Welding and handling shops want one six-axis robot to serve several stations. They need a floor track: a powered linear axis that carries the robot along a row of fixtures and works as its seventh axis. It stands on an ordinary concrete floor among dust and spatter, and runs two shifts without daily greasing. Fitters will stand on it when they service the robot.

The maker is a medium-sized machinery builder. It cuts, forms, welds, machines, finishes and assembles metal, and can call on foundries, forges, plastics moulders, heat treaters, large-machine subcontractors and drive suppliers.

| Need | Target or limit |
|---|---|
| Volume | 60 a year |
| Robot, tool and part together | 1,000 kg |
| Robot's emergency stop | 40 kNm tilting moment |
| Working stroke | at least 1,700 mm |
| Speed and acceleration, loaded | at least 1.25 m/s and 1.3 m/s² |
| Repeatability, approached from one side | ±0.1 mm |
| Robot's mounting face | at most 430 mm above the floor |
| Floor space, moving parts included | 4.2 × 1.4 m |
| Mass without robot | 1,000 kg |
| Floor unevenness to take up | ±8 mm |
| Person standing on it | 100 kg |
| Supply | 380 V three-phase, 4 kW motor |
| Safety | ISO 10218-2; after a power failure at any speed the robot stays on the track |
| Works cost, without robot and cabinet | at most €12,000 |

The robot's base has eight M20 screws at (±300, ±230) and (±230, ±300) mm from its centre, and a 10 mm dowel at each (±265, ±265). Its own lines travel with it: a 28 mm motor cable, a 16 mm signal cable and a 14 mm air hose, none bent tighter than 170 mm radius.

---

**1. What the emergency stop does to the track**

The 40 kNm tilt governs the structure; the robot's weight matters less. I place the rails 830 mm apart, so the tilt puts 40/0.83 = 48 kN on one rail and lifts the other as hard. The feet stand 1,030 mm apart across the track. They see 40/1.03 = 38.8 kN, less about 10.8 kN of dead weight on the lifting side. That leaves 28 kN, or 7 kN an anchor even if one four-anchor foot takes it all.

**2. Two tubes with a trough between them**

The frame is two S235 box tubes, 120 × 160 × 8 mm, joined by cross members. A cast bed is the alternative. A cast box of the same outside with 15 mm walls weighs about 185 kg a side against 109 kg for the tube, and 60 a year must pay for a 3.5 m pattern. Mass and cost both choose the tube.

- Feet stand every 840 mm. With the robot's weight, one beam carries about 55 kN at mid-span: 55 × 0.84/4 = 11.5 kNm, or 65 MPa. At the end of travel the outer block stands 265 mm beyond the last foot; if it took the whole load, that would be 55 × 0.265 = 14.6 kNm, or 83 MPa.
- The cross members are 150 × 50 × 4 tube. The feet stand 100 mm outside the rails, so tilt and weight together bend them with 49 × 0.1 = 4.9 kNm. Near the end of travel one member may take it alone: about 185 MPa, against a yield of 235.
- The cable chain lies between the beams. Outside them it would need an arm round the rail cover, and would lie where people walk.
- The floor is 3 mm embossed sheet, welded along both edges. A 100 kg person on the wider flat panel, 225 mm, gives about 165 MPa even if its edges are taken as hinged. At a panel's free end the welds must share the load.

**3. Keeping the robot low**

Rails sit on low seats welded to the beams, and a flat 30 mm plate sits on the guide blocks. Its top is 337 mm above the floor, and the robot's pads reach 386.5 mm. A deep ribbed carriage would be stiffer for its mass, but it adds height and welding. At the pads the tilt bends the plate with 48 × 0.15 = 7.2 kNm; spread over 800 mm of its length, that is 60 MPa.

Three size 45 blocks run on each rail. If two of them take the tilt, each pulls with 24 kN on one or two rail screws. Size 45 rail takes M12 screws, which clamp with about 40 kN each.

The left blocks bear on a shoulder under the carriage. The right ones have 8 mm of room and find their own place before they are tightened, so the two rails do not fight each other.

**4. A drive that reaches speed with 4 kW**

A 40 mm ball screw with 40 mm lead must turn at 1,875 rpm for 1.25 m/s, about its whirling speed over 2 m. A 50 mm screw would run, but it is costly and fixed to one length. A rack comes in stock metres.

- The pinion has 28 teeth and moves 280 mm a turn. At 3,000 rpm through 10:1 that gives 1.4 m/s.
- Rated thrust is 12.7 × 10 × 0.95/0.0446 = 2.7 kN; peak is 7.9 kN.
- Moving mass, rotor included, is about 1,590 kg, with an estimated 450 N of drag. At 1.5 m/s² it asks 2.8 kN speeding up and 1.9 kN braking. The mean over unbroken ramps is 2.4 kN (rms), under the rating.
- Peak torque at the gearbox is 37 × 10 × 0.95 = 351 Nm; it is rated for 400.

The motor stands upright on the deck, where it can be lifted out. Underneath, gearbox and motor would need 372 mm where there are 180. The gearbox sits on a slotted plate, and a push screw sets the mesh.

**5. Stopping before the end**

A cam holds a switch in over the last 400 mm at each end and limits speed there to 0.5 m/s. A software limit, a limit switch and two hydraulic buffers follow.

- From 1.4 m/s at the cam, the drive stops in about 229 mm.
- On the 20 Nm brake alone, the carriage meets the buffers with about 136 J.
- If drive and brake both fail at full speed, it brings ½ × 1,590 × 1.4² = 1,560 J. The moving mass is an estimate, so each buffer must take 1.25 × 1,560/2 = 975 J. A polyurethane one takes about 100 J; these take 1,020 J over 75 mm.
- At 1.5 times its mean force a buffer presses with 1.5 × 975/0.075 = 19.5 kN. That bends its arm of the end plate above the screws with 2.7 kNm: about 157 MPa in 25 mm plate, where 15 mm would see about 435.

The price is pace: the carriage peaks at about 1.37 m/s in the middle of the stroke, and holds 1.25 m/s over about 0.2 m.

**6. Lines, oil and dirt**

The chain bends at 200 mm radius, for the robot's 28 mm cable. That lifts its upper run above the deck, onto a 190 mm stand. Motor, encoder, control and earth lines have their own lanes, and three stay free for the robot. At the far end the loop hangs out through the end plate's notch, so the track occupies about 3.8 m, buffers included.

A 2 litre pump feeds the six blocks and a felt pinion that oils the rack. Folded covers shield the rails; posts carry their middle joint from outside, clear of the carriage.

Fitters will tread on these covers. In 2 mm sheet, borne only at the ends, they would fold. They are 3 mm thick with a lip 28 mm deep, and six props a side leave at most 390 mm free. There a 100 kg person bends the lip and half the top with 981 × 0.39/4 = 96 Nm, about 155 MPa even without the skirt's help. A prop that takes the whole load at the lip sees about 146 MPa.

**7. Making sixty a year**

No piece justifies its own tooling.

- Beams, cross members and seats: sawn from stock and welded.
- Lugs, gussets, brackets, covers and end plates: laser cut, folded where needed.
- Floor and trough: punched and embossed.
- Frame: straightened and stress relieved, then all rail and rack seats milled in one clamping. This needs a gantry mill, hired if necessary.
- Carriage: plasma-cut plate with flame-cut pads. It is stress relieved after welding, then the pads are ground to one plane and the plate is machined.
- Bought: rails, blocks, rack, pinion, gearbox, motor, chain, pump, switches and buffers.

**8. Assembly and service**

1. Level the frame on its jack screws.
2. Push the rails against their shoulders with eccentric screws and bolt them down.
3. Screw on the rack, set its joints with a gauge rack, then ream and dowel it.
4. Fit the dogs and cams, slide on the blocks and lower the carriage.
5. Fit end plates and buffers before anything moves under power.
6. Lower the drive beside the rack, push it into mesh and add the motor.
7. Fit oil lines, stand, chain and cables, then covers and pump.

For service, the drive backs out of mesh and lifts straight up.

**9. Check against the brief**

| Target | Verdict |
|---|---|
| 60 a year | met by processes without special tooling |
| 1,000 kg, 40 kNm | not fully shown: the stresses above are under yield, but the foot lugs rely on their gussets: about 230 MPa without them, against a yield of 225. The lugs with their gussets, and the beams' 8 mm wall where the cross members bend it, must be worked out before release; block life to be confirmed with the supplier |
| Stroke | met: 1,950 mm between buffers, 1,790 between software limits |
| Speed, acceleration | met: 1.37 m/s, 1.5 m/s² |
| Repeatability | to be tested; the gearbox's 3 arcmin is 0.04 mm at the rack |
| Mounting height | met: 386.5 mm, 397 with the feet fully raised |
| Floor space | met: about 3.8 × 1.22 m |
| Mass | missed: about 1,190 kg estimated; plate and pads alone are 310 kg. A 20 mm plate would save only about 88 kg and bend 3.4 times as far: can the buyer accept the excess, and what the chain's lids add? |
| Unevenness | met: ±10 mm |
| Person | met on the open floor, at about 165 MPa, and on the rail covers, at about 155; to be worked out and tested where panels meet, as their ends aren't joined: if the edge welds don't suffice, a bar must go under each joint |
| Supply | met: 380 V, 4 kW |
| Robot's base and lines | met: matching threads and dowel holes; 200 mm bend radius at the chain's middle, 179 for the hose if it lies against the inner bars |
| Greasing | automatic; dosing to be tested |
| Dust and spatter | missed: rails and rack are covered, which is to be tested, but the plastic chain is not, and spatter can burn its cables and air hose: it must be bought closed, with heat-resistant lids. To be worked out with its supplier: lids that overlap in the bend and still clear the tread, now 1 mm below the links, and a way out for the cables in the first link |
| Power failure | to be tested; by calculation the robot stays on even if the brake fails too, as the buffers take the full-speed run |
| ISO 10218-2 | to be assessed with the robot cell |
| Cost | not costed, so the €12,000 isn't shown: suppliers' prices and shop hours must be added up first; stock tube, plate carriage and rack serve it |

To the buyer: the model that follows still shows the open chain. We can't release the track until the frame's strength is fully worked out and a closed chain is fitted. Once we can tell you what its lids add, the mass needs only your answer.

design.py (build123d, millimetres) builds the pieces and their assembly, and ends with product, the parts list, where each made piece names the folder of its shop programs. Its other words: bodies: what moves as one, the first standing still; joins: how the copies of a body hold; joints: a tree, each at 0 in the pose drawn; stops: copies that meet at the end of a range; loops: pins that close a linkage; couples: gears, screws, belts and cables; followers: pushed along until they touch; cables: drawn only; order: each copy with the way it comes from, and how far; show: about six seconds of the product at work; limp: a chain's hinge; pushed: stays until it is moved on; carries: the load of its use; yearly: how many are made in a year; spec: the ratings, loads, sizes and flows of such a product; drives: what moves each axis; tools: tool points with their payload; unit: two parts of one bought reducer or screw. Part 1 of 3:

FILE: design.py
"""Seventh-axis floor track for an industrial robot: a welded twin-beam frame, a carriage on profile rails, rack and pinion drive."""
import math
from functools import cache

from build123d import *


# x runs across the track, y along it from the near end, z up from the floor.
LENGTH, WIDTH = 3500, 950
SIDES = (-1, 1)

# End plates and buffers
END_T, END_Z, END_H, END_R = 25, 50, 335, 6
NOTCH_W, NOTCH_Z = 570, 128
END_SCREW_PITCH, END_HOLE_D, END_WASHER_T = 95, 26, 5
BUFFER_X, BUFFER_Z, BUFFER_D, BUFFER_L, BUFFER_HOLE_D = 408, 325, 30, 100, 46
BUFFER_STROKE = 75

# Welded frame: it is straightened to 2 mm and stress relieved at 600 C, then all its seats are milled in one clamping
BEAM_X, BEAM_Z, BEAM_W, BEAM_H = 402, 140, 120, 160
BEAM_WALL, BEAM_R, CAP_T = 8, 16, 25
BEAM_L = LENGTH - 2 * (END_T + CAP_T)
BEAM_IN, BEAM_OUT = BEAM_X - BEAM_W / 2, BEAM_X + BEAM_W / 2
BEAM_BOTTOM, BEAM_TOP = BEAM_Z - BEAM_H / 2, BEAM_Z + BEAM_H / 2
CROSS_W, CROSS_H, CROSS_WALL, CROSS_R, CROSS_TOP, VENT_D = 150, 50, 4, 8, 124, 6
END_CROSS_Y, END_CROSS_W, END_CROSS_T = 90, 100, 10

FOOT_PITCH = 840
FOOT_YS = [LENGTH / 2 + (k - 1.5) * FOOT_PITCH for k in range(4)]
FOOT_X, FOOT_W, FOOT_L, FOOT_T = 515, 194, 280, 16
ANCHOR_PITCH, ANCHOR_D = (150, 225), 20
LUG_OUT, LUG_W, LUG_L, LUG_T, HOLD_PITCH, HOLD_HOLE_D, JACK_L, STUD_L = 548, 140, 170, 20, 95, 18, 80, 90  # levels by 10 each way
GUSSET_W, GUSSET_H, GUSSET_T, GUSSET_PITCH, GUSSET_TIP = 78, BEAM_H - BEAM_R, 10, 150, 12  # they end at the tube's upper corner, where its top wall backs them

# Rails, size 45 to ISO 12090, and their seats
RAIL_X, RAIL_Z, RAIL_W, RAIL_H, RAIL_PITCH, RAIL_HOLES = 415, 242, 45, 38, 105, 32
RAIL_L, RAIL_BORE_DEPTH = RAIL_PITCH * RAIL_HOLES + 40, 17  # the blocks stay on it with a buffer fully pressed
SEAT_L, SEAT_W, SEAT_OUT = RAIL_PITCH * RAIL_HOLES / 2, 70, 33
SEAT_STOCK, SEAT_SHOULDER = 30, 7
CLAMP_HEAD_D, CLAMP_THROW, CLAMP_PITCH = 10, 1, 3 * RAIL_PITCH
CLAMP_OFFSET = (RAIL_W + CLAMP_HEAD_D + CLAMP_THROW) / 2
BLOCK_W, BLOCK_L, BLOCK_BODY_L, BLOCK_HOLES, BLOCK_GAP, BLOCK_PLAY = 86, 140, 97, 60, 9.5, 0.03
BLOCK_TOP = RAIL_Z + 70
NIPPLE_Z, NIPPLE_Y = BLOCK_TOP - 17, BLOCK_L / 2 + 10
NIPPLE_D, NIPPLE_PITCH = 9.73, 0.907  # R 1/8 to ISO 7

# Rack and pinion: module 3, 10 mm transverse pitch; a right-hand rack and left-hand pinions, as they are stocked
MODULE, PRESSURE, TOOTH_PITCH, BACKLASH = 3, 20, 10, 0.05  # off each flank at most; the push screw closes it
HELIX = math.degrees(math.acos(MODULE * math.pi / TOOTH_PITCH))
PINION_TEETH, FELT_TEETH, RATIO = 28, 18, 10
PINION_R, FELT_R = (teeth * TOOTH_PITCH / (2 * math.pi) for teeth in (PINION_TEETH, FELT_TEETH))
DRIVE_X = -266
PITCH_X = DRIVE_X - PINION_R
RACK_Y, RACK_L, RACK_SIZE, RACK_BACK, RACK_HOLE, RACK_SCREW_PITCH, RACK_DOWEL_PITCH, RACK_BORE_DEPTH = 1945, 3000, 29, 26, 17, 125, 930, 9
RACK_Z, RACK_SEAT_L, RACK_SEAT_W, RACK_SEAT_H, RACK_SHOULDER = 239, RACK_L // 3, 25, 60, 8
DOWEL_D, DOWEL_L, DOWEL_DEPTH = 8.01, 40, 15  # 8 m6
RACK_SEAT_YS = [RACK_Y + k * RACK_SEAT_L for k in (-1, 0, 1)]
RACK_HOLE_X = PITCH_X - RACK_HOLE
PINION_FACE, PINION_L, PINION_HUB_D, SHAFT_D, KEY_W, KEY_H, KEY_L, KEYWAY_TO = 28, 85, 60, 40, 12, 8, 70, 23.3
HUB_ROOT_R, KEYWAY_R, WASHER_D, WASHER_T, WASHER_BORE, LOCK_T = 2, 0.5, 54, 8, 17, 3.4

# Tread floor and chain trough; the lugs are embossed, not rolled
FLOOR_T, PANEL_L = 3, 860
PANEL_YS = [LENGTH / 2 + (k - 1.5) * PANEL_L for k in range(4)]
FLOOR_Z = CROSS_TOP + FLOOR_T
TREAD_L, TREAD_W, TREAD_H, TREAD_COLUMN, TREAD_ROW, TREAD_ROWS = 20, 4, 1, 23, 40.5, 21
CHAIN_X, TROUGH_W, TROUGH_H, TROUGH_R, TROUGH_COLUMNS = 10, 256, 52, 4, 9
FLOOR_TUCK = TROUGH_R + FLOOR_T - math.sqrt((TROUGH_R + FLOOR_T) ** 2 - TROUGH_R ** 2)  # the panels' edges meet the trough's bends
LEFT_FLOOR_W, RIGHT_FLOOR_W = (BEAM_IN - TROUGH_W / 2 + FLOOR_TUCK + side * CHAIN_X for side in (1, -1))
SLOT_Y, SLOT_W, SLOT_L, SLOT_R = 172, 156, 50, 12  # cable way

# Covers
COVER_T, STRIP_T, COVER_R, COVER_IN, COVER_OUT, COVER_TOP, COVER_LIP = 3, 2, 3, 392, 471, 384, 28  # the rail covers bear a fitter
COVER_SKIRT, COVER_GAP = 168, 2
COVER_L = LENGTH / 2 - END_T - COVER_GAP
COVER_SCREW_X, COVER_SCREW_PITCH, COVER_SCREW_END = 430, 30, 21
BRACKET_W, BRACKET_T, BRACKET_R, BRACKET_REACH, BRACKET_DROP, BRACKET_SCREW_Z = 54, 5, 5, 35, 28, 364
POST_W, POST_T, POST_R, POST_REACH, POST_FOOT, POST_SCREW_Z, POST_SCREW_PITCH = 80, 6, 8, 66, 145, 170, 44
STRIP_IN, STRIP_WEB, STRIP_FOOT, STRIP_TOP, STRIP_SCREW_X, STRIP_SCREW_PITCH = -308, -348, -371, 283, -364, 540
STRIP_YS = [LENGTH / 2 + side * (COVER_L + COVER_GAP) / 2 for side in SIDES]

# Carriage; y is measured from its front edge
CAR_Y, CAR_L, CAR_W, CAR_T, CAR_Z, CAR_R = 780, 1300, 916, 30, 307, 6
CAR_TOP = CAR_Z + CAR_T
TRAVEL = [END_T + BUFFER_L - CAR_Y, LENGTH - END_T - BUFFER_L - CAR_L - CAR_Y]  # from buffer to buffer
BLOCK_YS, BLOCK_BORE_DEPTH = [100, 650, 1200], 11
BLOCK_SEAT_IN = {-1: RAIL_X - BLOCK_W / 2, 1: RAIL_X - BLOCK_W / 2 - 8}  # the left blocks bear on their shoulder, the right ones float
ZERO_X, ZERO_D, ZERO_DEPTH = 385, 8, 12  # for the mastering pin, which drops through the carriage into the rail seat at travel 0
ROBOT_Y, OPENING_D = 400, 230
GRIND = 0.25  # off each face of the gearbox plate, and twice that off the pads' tops
PAD, PAD_H, PAD_R, PAD_X, PAD_Y = 190, 50 - 2 * GRIND, 4, 265, 252
ROBOT_HOLES, ROBOT_DOWEL, ROBOT_THREAD, ROBOT_DOWEL_D, ROBOT_DOWEL_DEPTH = (230, 300), 265, 32, 10, 20
DRIVE_Y, DRIVE_HOLE_L, DRIVE_HOLE_W = 1145, 178, 150
RECESS_X, RECESS_Y, RECESS_DEPTH, RECESS_R = (-375, -120), 990, 2, 12
FIXTURE_X, FIXTURE_YS, FIXTURE_D = 357, (22, 860, 1250), 8.5

# Drive: a slotted plate, and on it a size 140 gearbox and a 130 flange servo motor
MOUNT_X, MOUNT_W, MOUNT_L, MOUNT_T, MOUNT_R = -253, 240, 290, 20 - 2 * GRIND, 6
MOUNT_SCREWS, MOUNT_SLOT, MOUNT_BORE_W, MOUNT_BORE_DEPTH, MOUNT_WASHER_T = (80, 244), 6, 26, 12, 2.5
MOUNT_Z = CAR_TOP - RECESS_DEPTH
GEARBOX_Z = MOUNT_Z + MOUNT_T
SPIGOT_D, SPIGOT_L, GEARBOX_PCD, GEARBOX_SIZE, GEARBOX_L, SHAFT_L, GEARBOX_BORE_DEPTH = 130, 30, 165, 140, 140, 112, 11
MOTOR_SIZE, MOTOR_L, MOTOR_PCD, MOTOR_SPIGOT_D, MOTOR_SHAFT_D, MOTOR_SHAFT_L, MOTOR_FLANGE_T = 130, 232, 145, 110, 28, 58, 12
MOTOR_Z = GEARBOX_Z + GEARBOX_L
HUB_D, HUB_SCREW_X, HUB_SCREW_Y, HUB_SCREW_Z = 60, 20, -7, 118
PLUG_X, PLUG_Y, PLUG_L, PLUG_ZS = 82, -22, 65, (120, 212)
PINION_Z = GEARBOX_Z - SPIGOT_L - PINION_L
PUSH_X, PUSH_Y, PUSH_W, PUSH_L, PUSH_H, PUSH_SCREW_H, PUSH_SCREW_PITCH = -103, 1090, 25, 70, 25, 12, 44

# Felt pinion
FELT_X, FELT_Y, FELT_FACE = PITCH_X + FELT_R, 925, 28
HOLDER_L, HOLDER_W, HOLDER_T, HOLDER_PITCH = 90, 32, 10, 66
AXLE_D, AXLE_PIN_D, AXLE_THREAD_L, AXLE_TAIL, AXLE_GROOVE, AXLE_BORE_D, AXLE_TAP_L = 22, 14.9, 20, 5, (12, 1.35), 9, 10
AXLE_SHANK_L = CAR_TOP - (PINION_Z + FELT_FACE + 0.2)
AXLE_PIN_L = FELT_FACE + 0.2 + AXLE_TAIL

# Guard round both pinions
GUARD_X, GUARD_Y, GUARD_L, GUARD_DEPTH, GUARD_REACH, GUARD_NOTCH, GUARD_FLANGE = -190, 1042, 326, 101, 122, (9, 73), 28
GUARD_T, GUARD_R, GUARD_SCREW_X, GUARD_SCREW_YS = 3, 3, -175, (990, 1190)

# Oil pump, distributor and tubes
PUMP_Y, PUMP_X, PUMP_LID_Z, PUMP_SCREW_PITCH, PUMP_SCREW_Z = 1065, 340, 530, 234, 584
PUMP_HEAD, PUMP_LID, PUMP_TANK = (120, 180, 100), (144, 204, 10), (128, 184, 135)
STAY_X, STAY_T, STAY_R, STAY_FOOT, STAY_TOP = 256, 6, 8, 78, 602
STAY_WIDTHS, STAY_KNEE, STAY_SCREW_XS, STAY_SCREW_PITCH = (140, 200, 320), 500, (192, 228), 110
METER_X, METER_Y, METER_SIZE, METER_PITCH, METER_SCREW_PITCH, METER_SOCKET_Z = 197, 900, (126, 18, 20), 15, 113, 26
TUBE_D, TUBE_WALL, TUBE_R, TUBE_HOLE_D, TUBE_ARCH, TUBE_LANE, TUBE_LANE_PITCH, TUBE_BYPASS = 4, 0.5, 8, 16, 50, 798, 5, 25
SADDLE_X, SADDLE_SCREW = 335, 20
UNION_H, UNION_SOCKET = 14, 8

# Cable chain and its stand
CHAIN_PITCH, CHAIN_W, CHAIN_IN_W, CHAIN_H, CHAIN_LINKS, CHAIN_BEND, CHAIN_PLAY = 75, 210, 175, 72, 53, 30, 0.5
CHAIN_LOOP_R, CHAIN_FOOT, CHAIN_END_L, CHAIN_HOLE_Y, CHAIN_HOLES = 200, 38, 89, 62, (192.5, 35)
CHAIN_BAR_W, CHAIN_BAR_T, CHAIN_EYE_D, CHAIN_PIN_D, CHAIN_DIVIDER_X, CHAIN_SCREW_SINK = 24, 8, 60, 24, 24, 6
FIXED_PIN_Y, MOVING_PIN_Y = END_CROSS_Y + CHAIN_HOLE_Y, 1320
LOWER_RUN = FLOOR_Z + CHAIN_FOOT
UPPER_RUN = LOWER_RUN + 2 * CHAIN_LOOP_R
STAND_Y, STAND_W, STAND_L, STAND_T, STAND_R, STAND_SCREWS = 1222, 240, 155, 10, 5, (130, 115)
STAND_LEG_W, STAND_LEG_T, STAND_LEG_PITCH, STAND_KEY_HOLE_D = 40, 12, 208, 12
STAND_TOP = UPPER_RUN - CHAIN_FOOT
STAND_LEG_L = STAND_TOP - CAR_TOP - 2 * STAND_T

# Cables: their diameters and their lanes in the chain
POWER_D, EARTH_D, CONTROL_D, ENCODER_D, LEAD_D = 13, 5, 8, 8, 6
POWER_LANE, EARTH_LANE, CONTROL_LANE, ENCODER_LANE, CABLE_LIFT, COMB_LINK = -42, -62, -17, -4, -8, 12
EARTH_AT, FRAME_EARTH_Y, LUG_REACH, LUG_SHEET, EARTH_WASHER_T = (-45, 1128), 140, 18, 1, 1.6
# The robot's own lines are laid in on site, plugs and all: in over the near end plate's notch, through the chain, down from the stand,
# and between the rear pads to the back of its base; the deck is tapped for two clamps. Their lanes and largest diameters
ROBOT_LANES = {"signal cable": (13, 16), "air hose": (36, 14), "motor cable": (62, 28)}
COMB_W, COMB_T, LINE_CLAMP_HOLES, LINE_CLAMP_AT = 170, 5, (100, 160), (50, 800)

# Limit switch and its dogs: it trips at 15 degrees, 69 before each buffer, opens positively at 30, 46 before,
# and is held open until the buffer is fully pressed
SWITCH_X, SWITCH_Y, SWITCH_SIZE, SWITCH_SCREWS = 213, 85, (70, 150, 40), (40, 122)
LEVER_X, LEVER_Y, LEVER_L, ROLLER_D = 276, 145, 57, 18
DOG_Y, DOG_L, DOG_T, DOG_R, DOG_X, DOG_TOP, DOG_ARM_Z, DOG_FOOT_Z, DOG_SCREW_Z, DOG_SCREW_PITCH = 290, 130, 5, 5, 281, 233, 172, 134, 148, 36
DOG_RAMP = (21, 12)  # 30 degrees, from the roller's lowest point up
DOG_YS = (DOG_Y, 2 * (CAR_Y + LEVER_Y) + sum(TRAVEL) - DOG_Y)  # the far one

# Slow-down switch and its cams: they hold its plunger in over the last 400 before each buffer
END_ZONE, ZONE_SPEED = 400, 500
CAM_T, CAM_H, CAM_TOP, CAM_RAMP, CAM_SCREW_Z, CAM_SCREW_PITCH = 5, 60, 236, (14, 7), 188, 190
CAM_L = END_ZONE + BUFFER_STROKE + 2 * CAM_RAMP[0]
ZONE_X, ZONE_Y, ZONE_SIZE, ZONE_SCREW_PITCH, ZONE_NOSE = BEAM_IN - CAM_T / 2, 1000, (40, 80, 44), 44, (18, 10)
PLUNGER_D, PLUNGER_L, PLUNGER_ROLLER, PLUNGER_LIFT, PLUNGER_STROKE = 10, 45, (12, 4), 5, 7
CAM_YS = [CAR_Y + ZONE_Y + end - side * (END_ZONE - BUFFER_STROKE) / 2 for side, end in zip(SIDES, TRAVEL)]

# Junction box and socket panel
BOX_X, BOX_Y, BOX_SIZE, BOX_WALL, BOX_LID_T, BOX_SCREWS, BOX_LID_SCREWS = 330, 1232, (80, 125, 52), 4, 5, (52, 113), (68, 113)
BOX_ROOM_L, BOX_FOOT, BOX_GLAND_PITCH, BOX_GLAND_Z, GLAND_L, BUSH_X, BUSH_D = 96, 8, 34, 30, 25, 235, 12
CLIP_X, CLIP_YS, CLIP_OFFSET = 200, (270, 520, 770), 12
PANEL_Y, PANEL_W, PANEL_T, PANEL_Z, PANEL_SCREW_Z, PANEL_SCREW_PITCH = 250, 170, 3, (15, 125), 100, 130
SOCKET_Z, SOCKET_PITCH, SOCKET_HOLE_D = 36, 52, 20.5

# Metric screws: pitch, clearance hole, counterbore, head diameter, key
METRIC = {4: (0.7, 4.5, 8, 7, 3), 5: (0.8, 5.5, 10, 8.5, 4), 6: (1, 6.6, 11, 10, 5), 8: (1.25, 9, 15, 13, 6), 10: (1.5, 11, 18, 16, 8),
          12: (1.75, 13.5, 20, 18, 10), 16: (2, 17.5, 26, 24, 14), 20: (2.5, 22, 33, 30, 17), 24: (3, 26, 40, 36, 19)}
PITCH, CLEAR, COUNTERBORE, HEAD_D, KEY = ({d: row[k] for d, row in METRIC.items()} for k in range(5))
TAP_DRILL = {4: 3.3, 5: 4.2, 6: 5, 8: 6.8, 10: 8.5, 12: 10.2, 16: 14, 20: 17.5, 24: 21}
DRILL_POINT = 118

ON = (Align.CENTER, Align.CENTER, Align.MIN)
UNDER = (Align.CENTER, Align.CENTER, Align.MAX)


# ---------------------------------------------------------------- patterns and sketches

def row(count, pitch, middle=0):
    return [middle + (k - (count - 1) / 2) * pitch for k in range(count)]


def grid(x_pitch, y_pitch, x_count=2, y_count=2, at=(0, 0)):
    return [(x, y) for y in row(y_count, y_pitch, at[1]) for x in row(x_count, x_pitch, at[0])]


def square_on(circle_d, at=(0, 0)):
    return grid(circle_d / math.sqrt(2), circle_d / math.sqrt(2), at=at)


def oblong(w, l, r, at=(0, 0)):
    """The corners (x, y, radius) of a rounded rectangle, anticlockwise."""
    return [(at[0] + sx * w / 2, at[1] + sy * l / 2, r) for sx, sy in ((-1, -1), (1, -1), (1, 1), (-1, 1))]


def contour(corners, plane=Plane.XY):
    """A sketch through corners (x, y) or (x, y, radius)."""
    with BuildSketch() as sketch:
        with BuildLine():
            Polyline(*[c[:2] for c in corners], close=True)
        make_face()
        for x, y, *radius in corners:
            if radius and radius[0]:
                fillet(sketch.vertices().sort_by_distance((x, y, 0))[0], radius[0])
    return plane * sketch.sketch


def folded(path, t, r):
    """The corners of a sheet's section: path is its middle line, with square bends of inner radius r."""
    ways = [Vector(b[0] - a[0], b[1] - a[1]).normalized() for a, b in zip(path, path[1:])]
    faces = {1: [], -1: []}
    for k, (x, y) in enumerate(path):
        before, after = ways[max(k - 1, 0)], ways[min(k, len(ways) - 1)]
        turn = round(before.cross(after).Z)
        way = before + after if turn else after
        for side, corners in faces.items():
            corners.append((x - side * way.Y * t / 2, y + side * way.X * t / 2, turn and (r if turn == side else r + t)))
    return faces[-1] + faces[1][::-1]


@cache
def drilled(d, depth, pilot_d, pilot_depth):
    """A blind hole below z = 0: a thread or reamed length in a deeper pilot that ends in the drill's point."""
    point = pilot_d / 2 / math.tan(math.radians(DRILL_POINT / 2))
    with BuildPart() as hole:
        revolve(contour([(0, 0), (d / 2, 0), (d / 2, -depth), (pilot_d / 2, -depth), (pilot_d / 2, -pilot_depth), (0, -pilot_depth - point)], Plane.XZ), Axis.Z)
    return hole.part


def tapped(d, depth):
    return drilled(d, depth, TAP_DRILL[d], depth + 3 * PITCH[d])


def at_height(points, z):
    return [(x, y, z) for x, y in points]


def facing(point, way):
    """A place whose z axis points that way."""
    return Plane(point, z_dir=way).location


def gear(teeth, face):
    """Left-hand helical involute teeth from z = 0 up; at half height a tooth points along x."""
    r, helix = teeth * TOOTH_PITCH / (2 * math.pi), math.radians(HELIX)
    pressure = math.atan(math.tan(math.radians(PRESSURE)) / math.cos(helix))
    base, root, tip, twist = r * math.cos(pressure), r - 1.25 * MODULE, r + MODULE, -face * math.tan(helix) / r

    def half(radius):
        angle = math.acos(min(base / radius, 1))
        return (TOOTH_PITCH / 4 - BACKLASH) / r + math.tan(pressure) - pressure - math.tan(angle) + angle

    def spot(radius, angle):
        return radius * math.cos(angle - twist / 2), radius * math.sin(angle - twist / 2)

    radii, step = [root + (tip - root) * k / 6 for k in range(7)], 2 * math.pi / teeth
    with BuildSketch() as section:
        with BuildLine():
            for middle in (k * step for k in range(teeth)):
                Spline(*[spot(q, middle - half(q)) for q in radii])
                ThreePointArc(*[spot(tip, middle + s * half(tip)) for s in (-1, 0, 1)])
                Spline(*[spot(q, middle + half(q)) for q in radii[::-1]])
                ThreePointArc(spot(root, middle + half(root)), spot(root, middle + step / 2), spot(root, middle + step - half(root)))
        make_face()
    return Solid.extrude_linear_with_rotation(section.face(), (0, 0, 0), (0, 0, face), math.degrees(twist))


# ---------------------------------------------------------------- welded frame

STRIP_SCREW_YS = [y for middle in STRIP_YS for y in row(4, STRIP_SCREW_PITCH, middle)]
DOG_SCREW_YS = [y for middle in DOG_YS for y in row(2, DOG_SCREW_PITCH, middle)]
CAM_SCREW_YS = [y for middle in CAM_YS for y in row(3, CAM_SCREW_PITCH, middle)]
RAIL_SCREW_YS = row(RAIL_HOLES, RAIL_PITCH, LENGTH / 2)
PROP_YS = [*FOOT_YS, FOOT_YS[0] + FOOT_PITCH / 2, FOOT_YS[3] - FOOT_PITCH / 2]  # clear of the foot gussets
POST_SCREW_YS = [y for middle in (LENGTH / 2, *PROP_YS) for y in row(2, POST_SCREW_PITCH, middle)]
PANEL_SCREW_YS = row(2, PANEL_SCREW_PITCH, PANEL_Y)


def beam_holes(side):
    """The tapped holes in a beam's wall: (mouth, way in, thread). Those of the rail run on from its seat."""
    holes = [((side * BEAM_W / 2, y, POST_SCREW_Z - BEAM_Z), (-side, 0, 0), 8) for y in POST_SCREW_YS]
    holes += [((side * (RAIL_X - BEAM_X), y, BEAM_H / 2), (0, 0, -1), 12) for y in RAIL_SCREW_YS]
    if side < 0:
        holes += [((STRIP_SCREW_X + BEAM_X, y, BEAM_H / 2), (0, 0, -1), 5) for y in STRIP_SCREW_YS]
    else:
        holes += [((-BEAM_W / 2, y, DOG_SCREW_Z - BEAM_Z), (1, 0, 0), 6) for y in DOG_SCREW_YS]
        holes += [((-BEAM_W / 2, y, CAM_SCREW_Z - BEAM_Z), (1, 0, 0), 6) for y in CAM_SCREW_YS]
        holes += [((BEAM_W / 2, y, PANEL_SCREW_Z - BEAM_Z), (-1, 0, 0), 8) for y in PANEL_SCREW_YS]
        holes += [((BEAM_W / 2, FRAME_EARTH_Y, PANEL_SCREW_Z - BEAM_Z), (-1, 0, 0), 6)]
    return [((x, y - LENGTH / 2, z), way, d) for (x, y, z), way, d in holes]


def beam(side):
    with BuildPart() as part:
        with BuildSketch(Plane.XZ):
            RectangleRounded(BEAM_W, BEAM_H, BEAM_R)
            offset(amount=-BEAM_WALL, mode=Mode.SUBTRACT)
        extrude(amount=BEAM_L / 2, both=True)
        Cylinder(VENT_D / 2, BEAM_H, align=UNDER, mode=Mode.SUBTRACT)  # vents the capped tube in welding and in the furnace
        for d in sorted({d for *_, d in beam_holes(side)}):
            with Locations(*[facing(mouth, way) for mouth, way, size in beam_holes(side) if size == d]):
                Cylinder(d / 2, BEAM_WALL + 1, align=ON, mode=Mode.SUBTRACT)
    return part.part


def make_left_beam():
    return beam(-1)


def make_right_beam():
    return beam(1)


CAP_OUTLINE = oblong(BEAM_W, BEAM_H, BEAM_R)
CAP_HOLES = grid(0, END_SCREW_PITCH, 1, 2)


def make_beam_cap():
    with BuildPart() as part:
        extrude(contour(CAP_OUTLINE), CAP_T)
        with Locations(*CAP_HOLES):
            Hole(24 / 2)
    return part.part


END_CROSS_HOLES = grid(*CHAIN_HOLES, at=(CHAIN_X, 0))


def make_cross_member():
    with BuildPart() as part:
        with BuildSketch(Plane.YZ):
            RectangleRounded(CROSS_W, CROSS_H, CROSS_R)
            offset(amount=-CROSS_WALL, mode=Mode.SUBTRACT)
        extrude(amount=BEAM_IN, both=True)
        Cylinder(VENT_D / 2, CROSS_H, align=UNDER, mode=Mode.SUBTRACT)
    return part.part


def make_end_cross_member():
    """A flat bar, thick enough for the threads of the chain's fixed end."""
    with BuildPart() as part:
        Box(2 * BEAM_IN, END_CROSS_W, END_CROSS_T)
        with Locations(*END_CROSS_HOLES):
            Hole(6 / 2)
    return part.part


SEAT_YS = row(2, SEAT_L, LENGTH / 2)
SEAT_RAIL_HOLES = grid(0, RAIL_PITCH, 1, RAIL_HOLES // 2)
SEAT_CLAMP_HOLES = grid(0, CLAMP_PITCH, 1, 6, (-CLAMP_OFFSET, 0))
SEAT_ZERO_HOLE = (ZERO_X - RAIL_X, CAR_Y + ROBOT_Y - SEAT_YS[0])
SEAT_FACE, CLAMP_THREAD = RAIL_Z - BEAM_TOP, 12


def make_rail_seat():
    """The rail lies on the milled step, against its shoulder."""
    with BuildPart() as part:
        with Locations((SEAT_OUT - SEAT_W / 2, 0)):
            Box(SEAT_W, SEAT_L, SEAT_FACE + SEAT_SHOULDER, align=ON)
        with Locations((RAIL_W / 2, 0, SEAT_FACE)):
            Box(SEAT_W, SEAT_L, SEAT_SHOULDER, align=(Align.MAX, Align.CENTER, Align.MIN), mode=Mode.SUBTRACT)
        with Locations(*SEAT_RAIL_HOLES):
            Hole(12 / 2)
        with Locations(*at_height(SEAT_CLAMP_HOLES, SEAT_FACE)):
            add(tapped(6, CLAMP_THREAD), mode=Mode.SUBTRACT)
        with Locations((*SEAT_ZERO_HOLE, SEAT_FACE)):
            add(drilled(ZERO_D, ZERO_DEPTH, ZERO_D - 0.2, ZERO_DEPTH + 0.5), mode=Mode.SUBTRACT)
    return part.part


RACK_SCREWS = grid(0, RACK_SCREW_PITCH, 1, RACK_SEAT_L // RACK_SCREW_PITCH)
RACK_DOWELS = grid(0, RACK_DOWEL_PITCH, 1, 2)
RACK_SCREW_YS, RACK_DOWEL_YS = ([seat + y for seat in RACK_SEAT_YS for _, y in holes] for holes in (RACK_SCREWS, RACK_DOWELS))
RACK_SEAT_OFFSET, RACK_THREAD = RACK_SEAT_W / 2 - BEAM_IN - RACK_HOLE_X, 19


def make_rack_seat():
    """Its origin lies on the milled step, on the line of the rack's screws. The rack's back bears on the shoulder.
    The dowel holes are drilled and reamed through the rack, once its joints are set with a gauge rack."""
    with BuildPart() as part:
        with Locations((RACK_SEAT_OFFSET, 0, RACK_SHOULDER)):
            Box(RACK_SEAT_W, RACK_SEAT_L, RACK_SEAT_H, align=UNDER)
        with Locations((RACK_HOLE - RACK_BACK, 0)):
            Box(RACK_SEAT_W, RACK_SEAT_L, RACK_SHOULDER, align=(Align.MIN, Align.CENTER, Align.MIN), mode=Mode.SUBTRACT)
        with Locations(*RACK_SCREWS):
            add(tapped(8, RACK_THREAD), mode=Mode.SUBTRACT)
        with Locations(*RACK_DOWELS):
            add(drilled(8, DOWEL_DEPTH, 7.8, DOWEL_DEPTH + 0.5), mode=Mode.SUBTRACT)
    return part.part


LUG_OUTLINE = oblong(LUG_W, LUG_L, 5, (LUG_OUT - FOOT_X - LUG_W / 2, 0))
HOLD_HOLES = grid(0, HOLD_PITCH, 1, 2)


def make_foot_lug():
    with BuildPart() as part:
        extrude(contour(LUG_OUTLINE), LUG_T)
        Hole(20 / 2)
        with Locations(*HOLD_HOLES):
            Hole(HOLD_HOLE_D / 2)
    return part.part


GUSSET_OUTLINE = [(0, 0), (GUSSET_W, 0), (GUSSET_W, GUSSET_TIP), (GUSSET_TIP, GUSSET_H), (0, GUSSET_H)]


def make_foot_gusset():
    with BuildPart() as part:
        extrude(contour(GUSSET_OUTLINE), GUSSET_T)
    return part.part


FOOT_OUTLINE = oblong(FOOT_W, FOOT_L, 6)
ANCHOR_HOLES = grid(*ANCHOR_PITCH)  # for M16 resin anchors on both sides of the studs; they are set before the frame is lowered on


def make_foot_plate():
    with BuildPart() as part:
        extrude(contour(FOOT_OUTLINE), FOOT_T)
        with Locations(*ANCHOR_HOLES):
            Hole(ANCHOR_D / 2)
        with Locations(*HOLD_HOLES):
            Hole(16 / 2)
    return part.part


NOTCH_FLOOR = NOTCH_Z - END_Z
END_OUTLINE = [(-WIDTH / 2, 0, END_R), (WIDTH / 2, 0, END_R), (WIDTH / 2, END_H, END_R), (NOTCH_W / 2, END_H, END_R), (NOTCH_W / 2, NOTCH_FLOOR, END_R),
               (-NOTCH_W / 2, NOTCH_FLOOR, END_R), (-NOTCH_W / 2, END_H, END_R), (-WIDTH / 2, END_H, END_R)]
END_HOLES = grid(2 * BEAM_X, END_SCREW_PITCH, at=(0, BEAM_Z - END_Z))
END_BUFFER_HOLES = grid(2 * BUFFER_X, 0, 2, 1, (0, BUFFER_Z - END_Z))
END_BRACKET_HOLES = [(x, BRACKET_SCREW_Z - END_Z) for side in SIDES for x in row(2, COVER_SCREW_PITCH, side * COVER_SCREW_X)]


def make_end_plate():
    with BuildPart() as part:
        extrude(contour(END_OUTLINE), END_T)
        for holes, d in ((END_HOLES, END_HOLE_D), (END_BUFFER_HOLES, BUFFER_HOLE_D), (END_BRACKET_HOLES, 6)):
            with Locations(*holes):
                Hole(d / 2)
    return part.part


# ---------------------------------------------------------------- floor

def tread(columns):
    """The lugs of one panel: (x, y, angle). Neighbouring columns slant opposite ways."""
    return [(x, y + (-1) ** k * TREAD_ROW / 4, (-1) ** k * 45) for k, x in enumerate(row(columns, TREAD_COLUMN)) for y in row(TREAD_ROWS, TREAD_ROW)]


def floor_tread(width):
    return tread(int((width - 8) // TREAD_COLUMN))


@cache
def tread_lug():
    with BuildPart() as lug:
        with BuildSketch():
            Rectangle(TREAD_L + 2 * TREAD_H, TREAD_W + 2 * TREAD_H)
        extrude(amount=TREAD_H, taper=45)
    return lug.part


def emboss(lugs):
    for z, mode in ((0, Mode.SUBTRACT), (FLOOR_T, Mode.ADD)):
        with Locations(*[Location((x, y, z), angle) for x, y, angle in lugs]):
            add(tread_lug(), mode=mode, clean=False)


def floor_panel(width):
    with BuildPart() as part:
        Box(width, PANEL_L, FLOOR_T, align=ON)
        emboss(floor_tread(width))
    return part.part


def make_left_floor():
    return floor_panel(LEFT_FLOOR_W)


def make_right_floor():
    return floor_panel(RIGHT_FLOOR_W)


TROUGH_SIDE = (TROUGH_W - FLOOR_T) / 2
TROUGH_PATH = [(-TROUGH_SIDE, TROUGH_H), (-TROUGH_SIDE, FLOOR_T / 2), (TROUGH_SIDE, FLOOR_T / 2), (TROUGH_SIDE, TROUGH_H)]
TROUGH_HOLES = grid(*CHAIN_HOLES, at=(0, END_CROSS_Y - PANEL_YS[0]))
TROUGH_SLOT_Y = SLOT_Y - PANEL_YS[0]
TROUGH_TREAD = tread(TROUGH_COLUMNS)
END_TROUGH_TREAD = [(x, y, a) for x, y, a in TROUGH_TREAD if y > TROUGH_SLOT_Y + SLOT_L or y < TROUGH_SLOT_Y - SLOT_L and abs(x) < CHAIN_IN_W / 2 - TREAD_L / 2]


def make_chain_trough():
    with BuildPart() as part:
        extrude(contour(folded(TROUGH_PATH, FLOOR_T, TROUGH_R), Plane.XZ), PANEL_L / 2, both=True)
        emboss(TROUGH_TREAD)
    return part.part


def make_end_trough():
    """It takes the chain's fixed end, and lets the cables down through the floor."""
    with BuildPart() as part:
        extrude(contour(folded(TROUGH_PATH, FLOOR_T, TROUGH_R), Plane.XZ), PANEL_L / 2, both=True)
        extrude(contour(oblong(SLOT_W, SLOT_L, SLOT_R, (0, TROUGH_SLOT_Y))), FLOOR_T, mode=Mode.SUBTRACT)
        with Locations(*TROUGH_HOLES):
            Hole(CLEAR[6] / 2)
        emboss(END_TROUGH_TREAD)
    return part.part


# ---------------------------------------------------------------- covers and brackets

# Each section lies in x and z and runs along y.
COVER_PATH = [(COVER_IN - COVER_SCREW_X + COVER_T / 2, -COVER_LIP), (COVER_IN - COVER_SCREW_X + COVER_T / 2, -COVER_T / 2),
              (COVER_OUT - COVER_SCREW_X - COVER_T / 2, -COVER_T / 2), (COVER_OUT - COVER_SCREW_X - COVER_T / 2, -COVER_SKIRT)]
COVER_HOLES = grid(COVER_SCREW_PITCH, COVER_L - 2 * COVER_SCREW_END)
COVER_UNDER = COVER_TOP - COVER_T


def make_rail_cover():
    with BuildPart() as part:
        extrude(contour(folded(COVER_PATH, COVER_T, COVER_R), Plane.XZ), COVER_L / 2, both=True)
        with Locations(*COVER_HOLES):
            Hole(CLEAR[6] / 2)
    return part.part


STRIP_PATH = [(STRIP_FOOT - STRIP_SCREW_X, STRIP_T / 2), (STRIP_WEB - STRIP_SCREW_X + STRIP_T / 2, STRIP_T / 2),
              (STRIP_WEB - STRIP_SCREW_X + STRIP_T / 2, STRIP_TOP - BEAM_TOP - STRIP_T / 2), (STRIP_IN - STRIP_SCREW_X, STRIP_TOP - BEAM_TOP - STRIP_T / 2)]
STRIP_HOLES = grid(0, STRIP_SCREW_PITCH, 1, 4)


def make_rack_cover():
    with BuildPart() as part:
        extrude(contour(folded(STRIP_PATH, STRIP_T, COVER_R), Plane.XZ), COVER_L / 2, both=True)
        with Locations(*STRIP_HOLES):
            Hole(CLEAR[5] / 2)
    return part.part


BRACKET_PATH = [(BRACKET_T / 2, -BRACKET_DROP), (BRACKET_T / 2, -BRACKET_T / 2), (BRACKET_REACH, -BRACKET_T / 2)]
BRACKET_TOP_HOLES = grid(0, COVER_SCREW_PITCH, 1, 2, (COVER_SCREW_END + COVER_GAP / 2, 0))
BRACKET_BACK_HOLES = [(0, y, BRACKET_SCREW_Z - COVER_UNDER) for y in row(2, COVER_SCREW_PITCH)]


def make_cover_bracket():
    with BuildPart() as part:
        extrude(contour(folded(BRACKET_PATH, BRACKET_T, BRACKET_R), Plane.XZ), BRACKET_W / 2, both=True)
        with Locations(*BRACKET_TOP_HOLES):
            Hole(5 / 2)
        with Locations(*[facing(hole, (1, 0, 0)) for hole in BRACKET_BACK_HOLES]):
            Hole(CLEAR[6] / 2)
    return part.part


POST_PATH = [(POST_T - POST_REACH, -POST_T / 2), (POST_T / 2, -POST_T / 2), (POST_T / 2, POST_FOOT - COVER_UNDER)]
POST_TOP_HOLES = grid(COVER_SCREW_PITCH, 2 * COVER_SCREW_END + COVER_GAP, at=(COVER_SCREW_X - BEAM_OUT, 0))
POST_FOOT_HOLES = [(POST_T, y, POST_SCREW_Z - COVER_UNDER) for y in row(2, POST_SCREW_PITCH)]


def make_cover_post():
    """It carries the joint of two covers from outside, clear of the carriage."""
    with BuildPart() as part:
        extrude(contour(folded(POST_PATH, POST_T, POST_R), Plane.XZ), POST_W / 2, both=True)
        with Locations(*POST_TOP_HOLES):
            Hole(5 / 2)
        with Locations(*[facing(hole, (1, 0, 0)) for hole in POST_FOOT_HOLES]):
            Hole(CLEAR[8] / 2)
    return part.part


def make_cover_prop():
    """A post without top holes: the cover rests on it, so that it bears a fitter between its ends."""
    with BuildPart() as part:
        extrude(contour(folded(POST_PATH, POST_T, POST_R), Plane.XZ), POST_W / 2, both=True)
        with Locations(*[facing(hole, (1, 0, 0)) for hole in POST_FOOT_HOLES]):
            Hole(CLEAR[8] / 2)
    return part.part


DOG_FLAG, DOG_HEIGHT = DOG_X - BEAM_IN + DOG_T / 2, DOG_TOP - DOG_SCREW_Z
DOG_PATH = [(DOG_FLAG, DOG_HEIGHT), (DOG_FLAG, DOG_ARM_Z - DOG_SCREW_Z + DOG_T / 2), (-DOG_T / 2, DOG_ARM_Z - DOG_SCREW_Z + DOG_T / 2), (-DOG_T / 2, DOG_FOOT_Z - DOG_SCREW_Z)]


def make_switch_dog():
    """Its ramp faces the middle of the track."""
    with BuildPart() as part:
        extrude(contour(folded(DOG_PATH, DOG_T, DOG_R), Plane.XZ), DOG_L / 2, both=True)
        chamfer(part.edges().filter_by(Axis.X).group_by(Axis.Z)[-1].sort_by(Axis.Y)[-1], *DOG_RAMP, reference=part.faces().sort_by(Axis.Z)[-1])
        with Locations(*[facing((0, y, 0), (1, 0, 0)) for y in row(2, DOG_SCREW_PITCH)]):
            Hole(CLEAR[6] / 2)
    return part.part


def make_far_switch_dog():
    with BuildPart() as part:
        add(make_switch_dog())
        mirror(about=Plane.XZ, mode=Mode.REPLACE)
    return part.part


CAM_OUTLINE = [(-CAM_L / 2, -CAM_H, 3), (CAM_L / 2, -CAM_H, 3), (CAM_L / 2, -CAM_RAMP[1]), (CAM_L / 2 - CAM_RAMP[0], 0), (CAM_RAMP[0] - CAM_L / 2, 0), (-CAM_L / 2, -CAM_RAMP[1])]
CAM_HOLES = grid(CAM_SCREW_PITCH, 0, 3, 1, (0, CAM_SCREW_Z - CAM_TOP))


def make_slow_down_cam():
    with BuildPart() as part:
        extrude(contour(CAM_OUTLINE), CAM_T)
        with Locations(*CAM_HOLES):
            Hole(CLEAR[6] / 2)
    return part.part


PANEL_OUTLINE = oblong(PANEL_W, PANEL_Z[1] - PANEL_Z[0], 6, (0, sum(PANEL_Z) / 2))
PANEL_HOLES = grid(PANEL_SCREW_PITCH, 0, 2, 1, (0, PANEL_SCREW_Z))
PANEL_SOCKETS = grid(SOCKET_PITCH, 0, 3, 1, (0, SOCKET_Z))


def make_socket_panel():
    with BuildPart() as part:
        extrude(contour(PANEL_OUTLINE), PANEL_T)
        for holes, d in ((PANEL_HOLES, CLEAR[8]), (PANEL_SOCKETS, SOCKET_HOLE_D)):
            with Locations(*holes):
                Hole(d / 2)
    return part.part


# ---------------------------------------------------------------- carriage

BLOCKS = [(side * RAIL_X, y) for side in SIDES for y in BLOCK_YS]
BLOCK_SCREWS = [spot for block in BLOCKS for spot in grid(BLOCK_HOLES, BLOCK_HOLES, at=block)]
NIPPLES = [(x, y - NIPPLE_Y) for x, y in BLOCKS]
MOUNT_HOLES = grid(*MOUNT_SCREWS, 3, 2, (MOUNT_X, DRIVE_Y))
PUSH_HOLES = grid(0, PUSH_SCREW_PITCH, 1, 2, (PUSH_X, PUSH_Y))
HOLDER_HOLES = grid(HOLDER_PITCH, 0, 2, 1, (FELT_X, FELT_Y))
STAY_HOLES = [(x, y) for x in STAY_SCREW_XS for y in row(2, STAY_SCREW_PITCH, PUMP_Y)]
STAND_HOLES = grid(*STAND_SCREWS, at=(CHAIN_X, STAND_Y))
METER_HOLES = grid(METER_SCREW_PITCH, 0, 2, 1, (METER_X, METER_Y))
SWITCH_HOLES = grid(*SWITCH_SCREWS, at=(SWITCH_X, SWITCH_Y))
ZONE_HOLES = grid(0, ZONE_SCREW_PITCH, 1, 2, (ZONE_X, ZONE_Y))
BOX_HOLES = grid(*BOX_SCREWS, at=(BOX_X, BOX_Y))[::3]
GUARD_HOLES = [(GUARD_SCREW_X, y) for y in GUARD_SCREW_YS]
SADDLE_Y = TUBE_LANE + TUBE_LANE_PITCH
SADDLE_HOLES = [(side * SADDLE_X, SADDLE_Y + SADDLE_SCREW) for side in SIDES]
CLIP_HOLES = [(CLIP_X + CLIP_OFFSET, y) for y in CLIP_YS]
FIXTURE_HOLES = [(side * FIXTURE_X, y) for side in SIDES for y in FIXTURE_YS]
CAR_TOP_THREADS = {8: PUSH_HOLES + STAY_HOLES + STAND_HOLES, 6: HOLDER_HOLES + [EARTH_AT] + grid(*LINE_CLAMP_HOLES, at=LINE_CLAMP_AT), 5: METER_HOLES + SADDLE_HOLES, 4: BOX_HOLES}
CAR_UNDER_THREADS, BLIND_THREAD = {5: SWITCH_HOLES + ZONE_HOLES + CLIP_HOLES + GUARD_HOLES}, 2.5  # so many diameters deep
CAR_OPEN_PILOTS = SWITCH_HOLES[:2]  # their tap drill goes right through
CAR_OUTLINE = oblong(CAR_W, CAR_L, CAR_R, (0, CAR_L / 2))
CAR_PLAIN_HOLES = {TUBE_HOLE_D: NIPPLES, FIXTURE_D: FIXTURE_HOLES, AXLE_D + 0.5: [(FELT_X, FELT_Y)], BUSH_D: [(BUSH_X, BOX_Y)]}


def make_carriage_plate():
    """With its pads welded on, it is stress relieved at 600 C before it is machined."""
    with BuildPart() as part:
        extrude(contour(CAR_OUTLINE), CAR_T)
        with BuildSketch():
            with Locations((0, ROBOT_Y)):
                Circle(OPENING_D / 2)
            with Locations((DRIVE_X, DRIVE_Y)):
                SlotOverall(DRIVE_HOLE_L, DRIVE_HOLE_W)
        extrude(amount=CAR_T, mode=Mode.SUBTRACT)
        for side, shoulder in BLOCK_SEAT_IN.items():  # block seats
            with Locations((side * (shoulder + CAR_W / 2) / 2, CAR_L / 2)):
                Box(CAR_W / 2 - shoulder, CAR_L, BLOCK_TOP - CAR_Z, align=ON, mode=Mode.SUBTRACT)
        recess = [(RECESS_X[0], RECESS_Y, RECESS_R), (RECESS_X[1], RECESS_Y, RECESS_R), (RECESS_X[1], CAR_L), (RECESS_X[0], CAR_L)]
        extrude(contour(recess, Plane.XY.offset(CAR_T - RECESS_DEPTH)), RECESS_DEPTH, mode=Mode.SUBTRACT)
        with Locations(*at_height(BLOCK_SCREWS, CAR_T)):
            CounterBoreHole(CLEAR[10] / 2, COUNTERBORE[10] / 2, BLOCK_BORE_DEPTH)
        for d, holes in ((12, MOUNT_HOLES), (ZERO_D, [(ZERO_X, ROBOT_Y)]), (TAP_DRILL[5], CAR_OPEN_PILOTS), *CAR_PLAIN_HOLES.items()):
            with Locations(*holes):
                Hole(d / 2)
        for threads, z, way in ((CAR_TOP_THREADS, CAR_T, 1), (CAR_UNDER_THREADS, 0, -1)):
            for d, holes in threads.items():
                with Locations(*[facing(mouth, (0, 0, way)) for mouth in at_height(holes, z)]):
                    add(tapped(d, BLIND_THREAD * d), mode=Mode.SUBTRACT)
    return part.part


PAD_OUTLINE = oblong(PAD, PAD, PAD_R)


def pad_holes(hand):
    """The robot's two M20 screws and its dowel, from the pad's middle."""
    screws = [(hand * (x - PAD_X), y - PAD_Y) for x, y in (ROBOT_HOLES, ROBOT_HOLES[::-1])]
    return screws, [(hand * (ROBOT_DOWEL - PAD_X), ROBOT_DOWEL - PAD_Y)]


def robot_pad(hand):
    screws, dowels = pad_holes(hand)
    with BuildPart() as part:
        extrude(contour(PAD_OUTLINE), PAD_H)
        with Locations(*at_height(screws, PAD_H)):
            add(tapped(20, ROBOT_THREAD), mode=Mode.SUBTRACT)
        with Locations(*at_height(dowels, PAD_H)):
            add(drilled(ROBOT_DOWEL_D, ROBOT_DOWEL_DEPTH, ROBOT_DOWEL_D - 0.2, ROBOT_DOWEL_DEPTH + 0.5), mode=Mode.SUBTRACT)
    return part.part


def make_right_hand_pad():
    return robot_pad(1)


def make_left_hand_pad():
    return robot_pad(-1)


MOUNT_OUTLINE = oblong(MOUNT_W, MOUNT_L, MOUNT_R, (MOUNT_X - DRIVE_X, 0))
MOUNT_SLOTS = [(x - DRIVE_X, y - DRIVE_Y) for x, y in MOUNT_HOLES]


def make_gearbox_plate():
    """It slides on its slots to set the mesh; the bore takes the gearbox's 130 spigot."""
    with BuildPart() as part:
        extrude(contour(MOUNT_OUTLINE), MOUNT_T)
        Hole(SPIGOT_D / 2)
        chamfer(part.edges().filter_by(GeomType.CIRCLE).group_by(SortBy.RADIUS)[-1].sort_by(Axis.Z)[-1], 0.5)
        for width, depth in ((CLEAR[12], MOUNT_T), (MOUNT_BORE_W, MOUNT_BORE_DEPTH)):
            with BuildSketch(Plane.XY.offset(MOUNT_T)):
                with Locations(*MOUNT_SLOTS):
                    SlotCenterToCenter(MOUNT_SLOT, width)
            extrude(amount=-depth, mode=Mode.SUBTRACT)
        with Locations(*[facing((x, y, 0), (0, 0, -1)) for x, y in square_on(GEARBOX_PCD)]):
            CounterBoreHole(CLEAR[10] / 2, COUNTERBORE[10] / 2, GEARBOX_BORE_DEPTH)
    return part.part


def make_push_block():
    with BuildPart() as part:
        Box(PUSH_W, PUSH_L, PUSH_H, align=ON)
        with Locations(*grid(0, PUSH_SCREW_PITCH, 1, 2)):
            Hole(CLEAR[8] / 2)
        with Locations(facing((0, 0, PUSH_SCREW_H), (1, 0, 0))):
            Hole(10 / 2)
    return part.part


def make_pinion_washer():
    with BuildPart() as part:
        Cylinder(WASHER_D / 2, WASHER_T, align=ON)
        chamfer(part.edges().group_by(Axis.Z)[-1], 1)
        Hole(WASHER_BORE / 2)
    return part.part


GUARD_PATH = [(GUARD_FLANGE, -GUARD_T / 2), (0, -GUARD_T / 2), (0, -GUARD_DEPTH), (-GUARD_REACH, -GUARD_DEPTH)]
GUARD_PLAN = [(-GUARD_REACH, -GUARD_L / 2), (0, -GUARD_L / 2), (0, GUARD_L / 2), (-GUARD_REACH, GUARD_L / 2)]
GUARD_BEND = GUARD_R + GUARD_T / 2
GUARD_FLANGE_HOLES = [(x - GUARD_X, y - GUARD_Y) for x, y in GUARD_HOLES]


def make_pinion_guard():
    """A wall with a flange, a floor and two flaps, which pass 5 from the rack's seat, underside and cover."""
    with BuildPart() as part:
        extrude(contour(folded(GUARD_PATH, GUARD_T, GUARD_R), Plane.XZ), GUARD_L / 2 - GUARD_BEND, both=True)
        extrude(contour(folded(GUARD_PLAN, GUARD_T, GUARD_R), Plane.XY.offset(GUARD_BEND - GUARD_DEPTH)), GUARD_DEPTH - 2 * GUARD_BEND - GUARD_T / 2, dir=(0, 0, 1))
        with Locations((-GUARD_REACH, 0)):
            Box(2 * GUARD_NOTCH[0], 2 * GUARD_L, GUARD_NOTCH[1], align=UNDER, mode=Mode.SUBTRACT)
        with Locations(*GUARD_FLANGE_HOLES):
            Hole(CLEAR[5] / 2)
    return part.part


HOLDER_OUTLINE, HOLDER_BORE = oblong(HOLDER_L, HOLDER_W, 4), 16.5


def make_felt_holder():
    with BuildPart() as part:
        extrude(contour(HOLDER_OUTLINE), HOLDER_T)
        Hole(HOLDER_BORE / 2)
        with Locations(*grid(HOLDER_PITCH, 0, 2, 1)):
            Hole(CLEAR[6] / 2)
    return part.part


AXLE_END = -AXLE_SHANK_L - AXLE_PIN_L
AXLE_CLIP_Z = AXLE_END + AXLE_TAIL - 0.2
AXLE_OIL_Z = -AXLE_SHANK_L - FELT_FACE / 2
AXLE_RELIEF, AXLE_OIL_D = (13, 5), 2

def make_felt_axle():
    """Its origin is the shoulder under the holder. Oil runs down the bore and out into the felt."""
    with BuildPart() as part:
        with Locations((0, 0, AXLE_RELIEF[1])):
            Cylinder(16 / 2, AXLE_THREAD_L - AXLE_RELIEF[1], align=ON)
        Cylinder(AXLE_RELIEF[0] / 2, AXLE_RELIEF[1], align=ON)
        Cylinder(AXLE_D / 2, AXLE_SHANK_L, align=UNDER)
        Cylinder(AXLE_PIN_D / 2, -AXLE_END, align=UNDER)
        chamfer(part.edges().group_by(Axis.Z)[-1], 1)
        chamfer(part.edges().group_by(Axis.Z)[0], 0.5)
        with BuildSketch(Plane.XY.offset(AXLE_CLIP_Z)):  # groove for a DIN 6799 clip
            Circle(AXLE_D / 2)
            Circle(AXLE_GROOVE[0] / 2, mode=Mode.SUBTRACT)
        extrude(amount=-AXLE_GROOVE[1], mode=Mode.SUBTRACT)
        with Locations((0, 0, AXLE_THREAD_L)):  # M10 x 1 for the oil union
            add(drilled(10, AXLE_TAP_L, AXLE_BORE_D, AXLE_THREAD_L - AXLE_OIL_Z + 2), mode=Mode.SUBTRACT)
        with Locations(facing((0, 0, AXLE_OIL_Z), (1, 0, 0))):
            Hole(AXLE_OIL_D / 2)
    return part.part


STAY_HEIGHT = STAY_TOP - CAR_TOP
STAY_PATH = [(-STAY_FOOT, STAY_T / 2), (-STAY_T / 2, STAY_T / 2), (-STAY_T / 2, STAY_HEIGHT)]
STAY_EDGE = [(STAY_WIDTHS[0] / 2, 40, 0), (STAY_WIDTHS[1] / 2, STAY_KNEE - CAR_TOP, 40), (STAY_WIDTHS[2] / 2, STAY_HEIGHT - 30, 10), (STAY_WIDTHS[2] / 2, STAY_HEIGHT, 10)]
STAY_PUMP_HOLES = grid(PUMP_SCREW_PITCH, 0, 2, 1, (0, PUMP_SCREW_Z - CAR_TOP))
STAY_FOOT_HOLES = [(x - STAY_X, y - PUMP_Y) for x, y in STAY_HOLES]


def make_pump_bracket():
    edge = [(STAY_WIDTHS[0] / 2, 0, 0), *STAY_EDGE]
    with BuildPart() as part:
        extrude(contour(folded(STAY_PATH, STAY_T, STAY_R), Plane.XZ), STAY_WIDTHS[2], both=True)
        extrude(contour(edge + [(-y, z, r) for y, z, r in edge[::-1]], Plane.YZ), STAY_FOOT, both=True, mode=Mode.INTERSECT)
        with Locations(*STAY_FOOT_HOLES):
            Hole(CLEAR[8] / 2)
        with Locations(*[facing((0, y, z), (1, 0, 0)) for y, z in STAY_PUMP_HOLES]):
            Hole(CLEAR[6] / 2)
    return part.part


STAND_OUTLINE = oblong(STAND_W, STAND_L, STAND_R)
STAND_CHAIN_HOLES = grid(*CHAIN_HOLES, at=(0, MOVING_PIN_Y - CHAIN_HOLE_Y - STAND_Y))


def make_stand_base():
    with BuildPart() as part:
        extrude(contour(STAND_OUTLINE), STAND_T)
        with Locations(*grid(*STAND_SCREWS)):
            Hole(CLEAR[8] / 2)
    return part.part


def make_stand_leg():
    with BuildPart() as part:
        Box(STAND_LEG_T, STAND_LEG_W, STAND_LEG_L, align=ON)
    return part.part


def make_stand_top():
    with BuildPart() as part:
        extrude(contour(STAND_OUTLINE), STAND_T)
        with Locations(*STAND_CHAIN_HOLES):
            Hole(6 / 2)
        with Locations(*grid(*STAND_SCREWS)):  # for the key to the base's screws
            Hole(STAND_KEY_HOLE_D / 2)
    return part.part


# ---------------------------------------------------------------- oil tubes

UNION_Z = CAR_TOP + AXLE_THREAD_L


def tube_path(outlet, lane, end):
    """From an outlet of the distributor, along a lane across the carriage, and down to a block or the felt pinion; z from the carriage's top."""
    x, y, lying = row(7, METER_PITCH, METER_X)[outlet], TUBE_LANE + lane * TUBE_LANE_PITCH, TUBE_D / 2 + 0.1
    path = [(x, METER_Y, METER_SOCKET_Z), (x, METER_Y, TUBE_ARCH), (x, y, lying)]
    if end == (FELT_X, FELT_Y):
        top = UNION_Z - CAR_TOP + UNION_H
        return path + [(FELT_X, y, lying), (*end, top + 16), (*end, top - UNION_SOCKET)]
    bypass = math.copysign(TUBE_BYPASS, end[0]) if end[1] < BLOCK_YS[0] else 0
    return path + [(end[0] + bypass, y, lying), (*end, lying), (*end, NIPPLE_Z + 5 - CAR_TOP)]


TUBES = {"Felt oil tube": tube_path(0, 3, (FELT_X, FELT_Y)), "Left rear oil tube": tube_path(1, 2, NIPPLES[2]), "Left front oil tube": tube_path(2, 1, NIPPLES[0]),
         "Left middle oil tube": tube_path(3, 0, NIPPLES[1]), "Right middle oil tube": tube_path(4, 0, NIPPLES[4]), "Right front oil tube": tube_path(5, 1, NIPPLES[3]),
         "Right rear oil tube": tube_path(6, 2, NIPPLES[5])}


def make_oil_tube(name):
    with BuildPart() as part:
        with BuildLine() as path:
            FilletPolyline(*TUBES[name], radius=TUBE_R)
        with BuildSketch(Plane(TUBES[name][0])):
            Circle(TUBE_D / 2)
            Circle(TUBE_D / 2 - TUBE_WALL, mode=Mode.SUBTRACT)
        sweep(path=path.wire())
    return part.part


# ---------------------------------------------------------------- bought: fasteners

def hexagon(across):
    with BuildSketch() as sketch:
        RegularPolygon(across / 2, 6, major_radius=False)
    return sketch.sketch


def shank(d, length):
    return [(0, -length), (d / 2 - 0.6, -length), (d / 2, 0.6 - length), (d / 2, 0)]


@cache
def cap_screw(d, length):
    r = HEAD_D[d] / 2
    with BuildPart() as part:
        revolve(contour([*shank(d, length), (r, 0), (r, 0.9 * d), (r - 0.1 * d, d), (0, d)], Plane.XZ), Axis.Z)
        extrude(Plane.XY.offset(d) * hexagon(KEY[d]), -0.55 * d, mode=Mode.SUBTRACT)
    return part.part


@cache
def button_screw(d, length):
    r, height, key = {5: (4.75, 2.75, 3)}[d]
    with BuildPart() as part:
        with BuildSketch(Plane.XZ):
            with BuildLine():
                Polyline((0.5 * r, height), (0, height), *shank(d, length), (r, 0), (r, 0.15 * height))
                RadiusArc((r, 0.15 * height), (0.5 * r, height), -1.1 * r)
            make_face()
        revolve(axis=Axis.Z)
        extrude(Plane.XY.offset(height) * hexagon(key), -0.6 * height, mode=Mode.SUBTRACT)
    return part.part


def hex_head(across, height):
    with BuildPart() as part:
        extrude(hexagon(across), height)
        r, cut = across / 2, 0.06 * across
        revolve(contour([(0, 0), (r, 0), (1.16 * r, cut), (1.16 * r, height - cut), (r, height), (0, height)], Plane.XZ), Axis.Z, mode=Mode.INTERSECT)
    return part.part


@cache
def hex_bolt(d, length):
    with BuildPart() as part:
        add(hex_head(*{10: (16, 6.4), 20: (30, 12.5)}[d]))
        revolve(contour([*shank(d, length), (0, 0)], Plane.XZ), Axis.Z)
    return part.part


@cache
def nut(d, across, height):
    with BuildPart() as part:
        add(hex_head(across, height))
        Hole(d / 2)
    return part.part


@cache
def ring(bore, outside, thickness):
    with BuildPart() as part:
        Cylinder(outside / 2, thickness, align=ON)
        Hole(bore / 2)
    return part.part


def make_stud():
    with BuildPart() as part:
        revolve(contour([*shank(16, STUD_L), (0, 0)], Plane.XZ), Axis.Z)
    return part.part
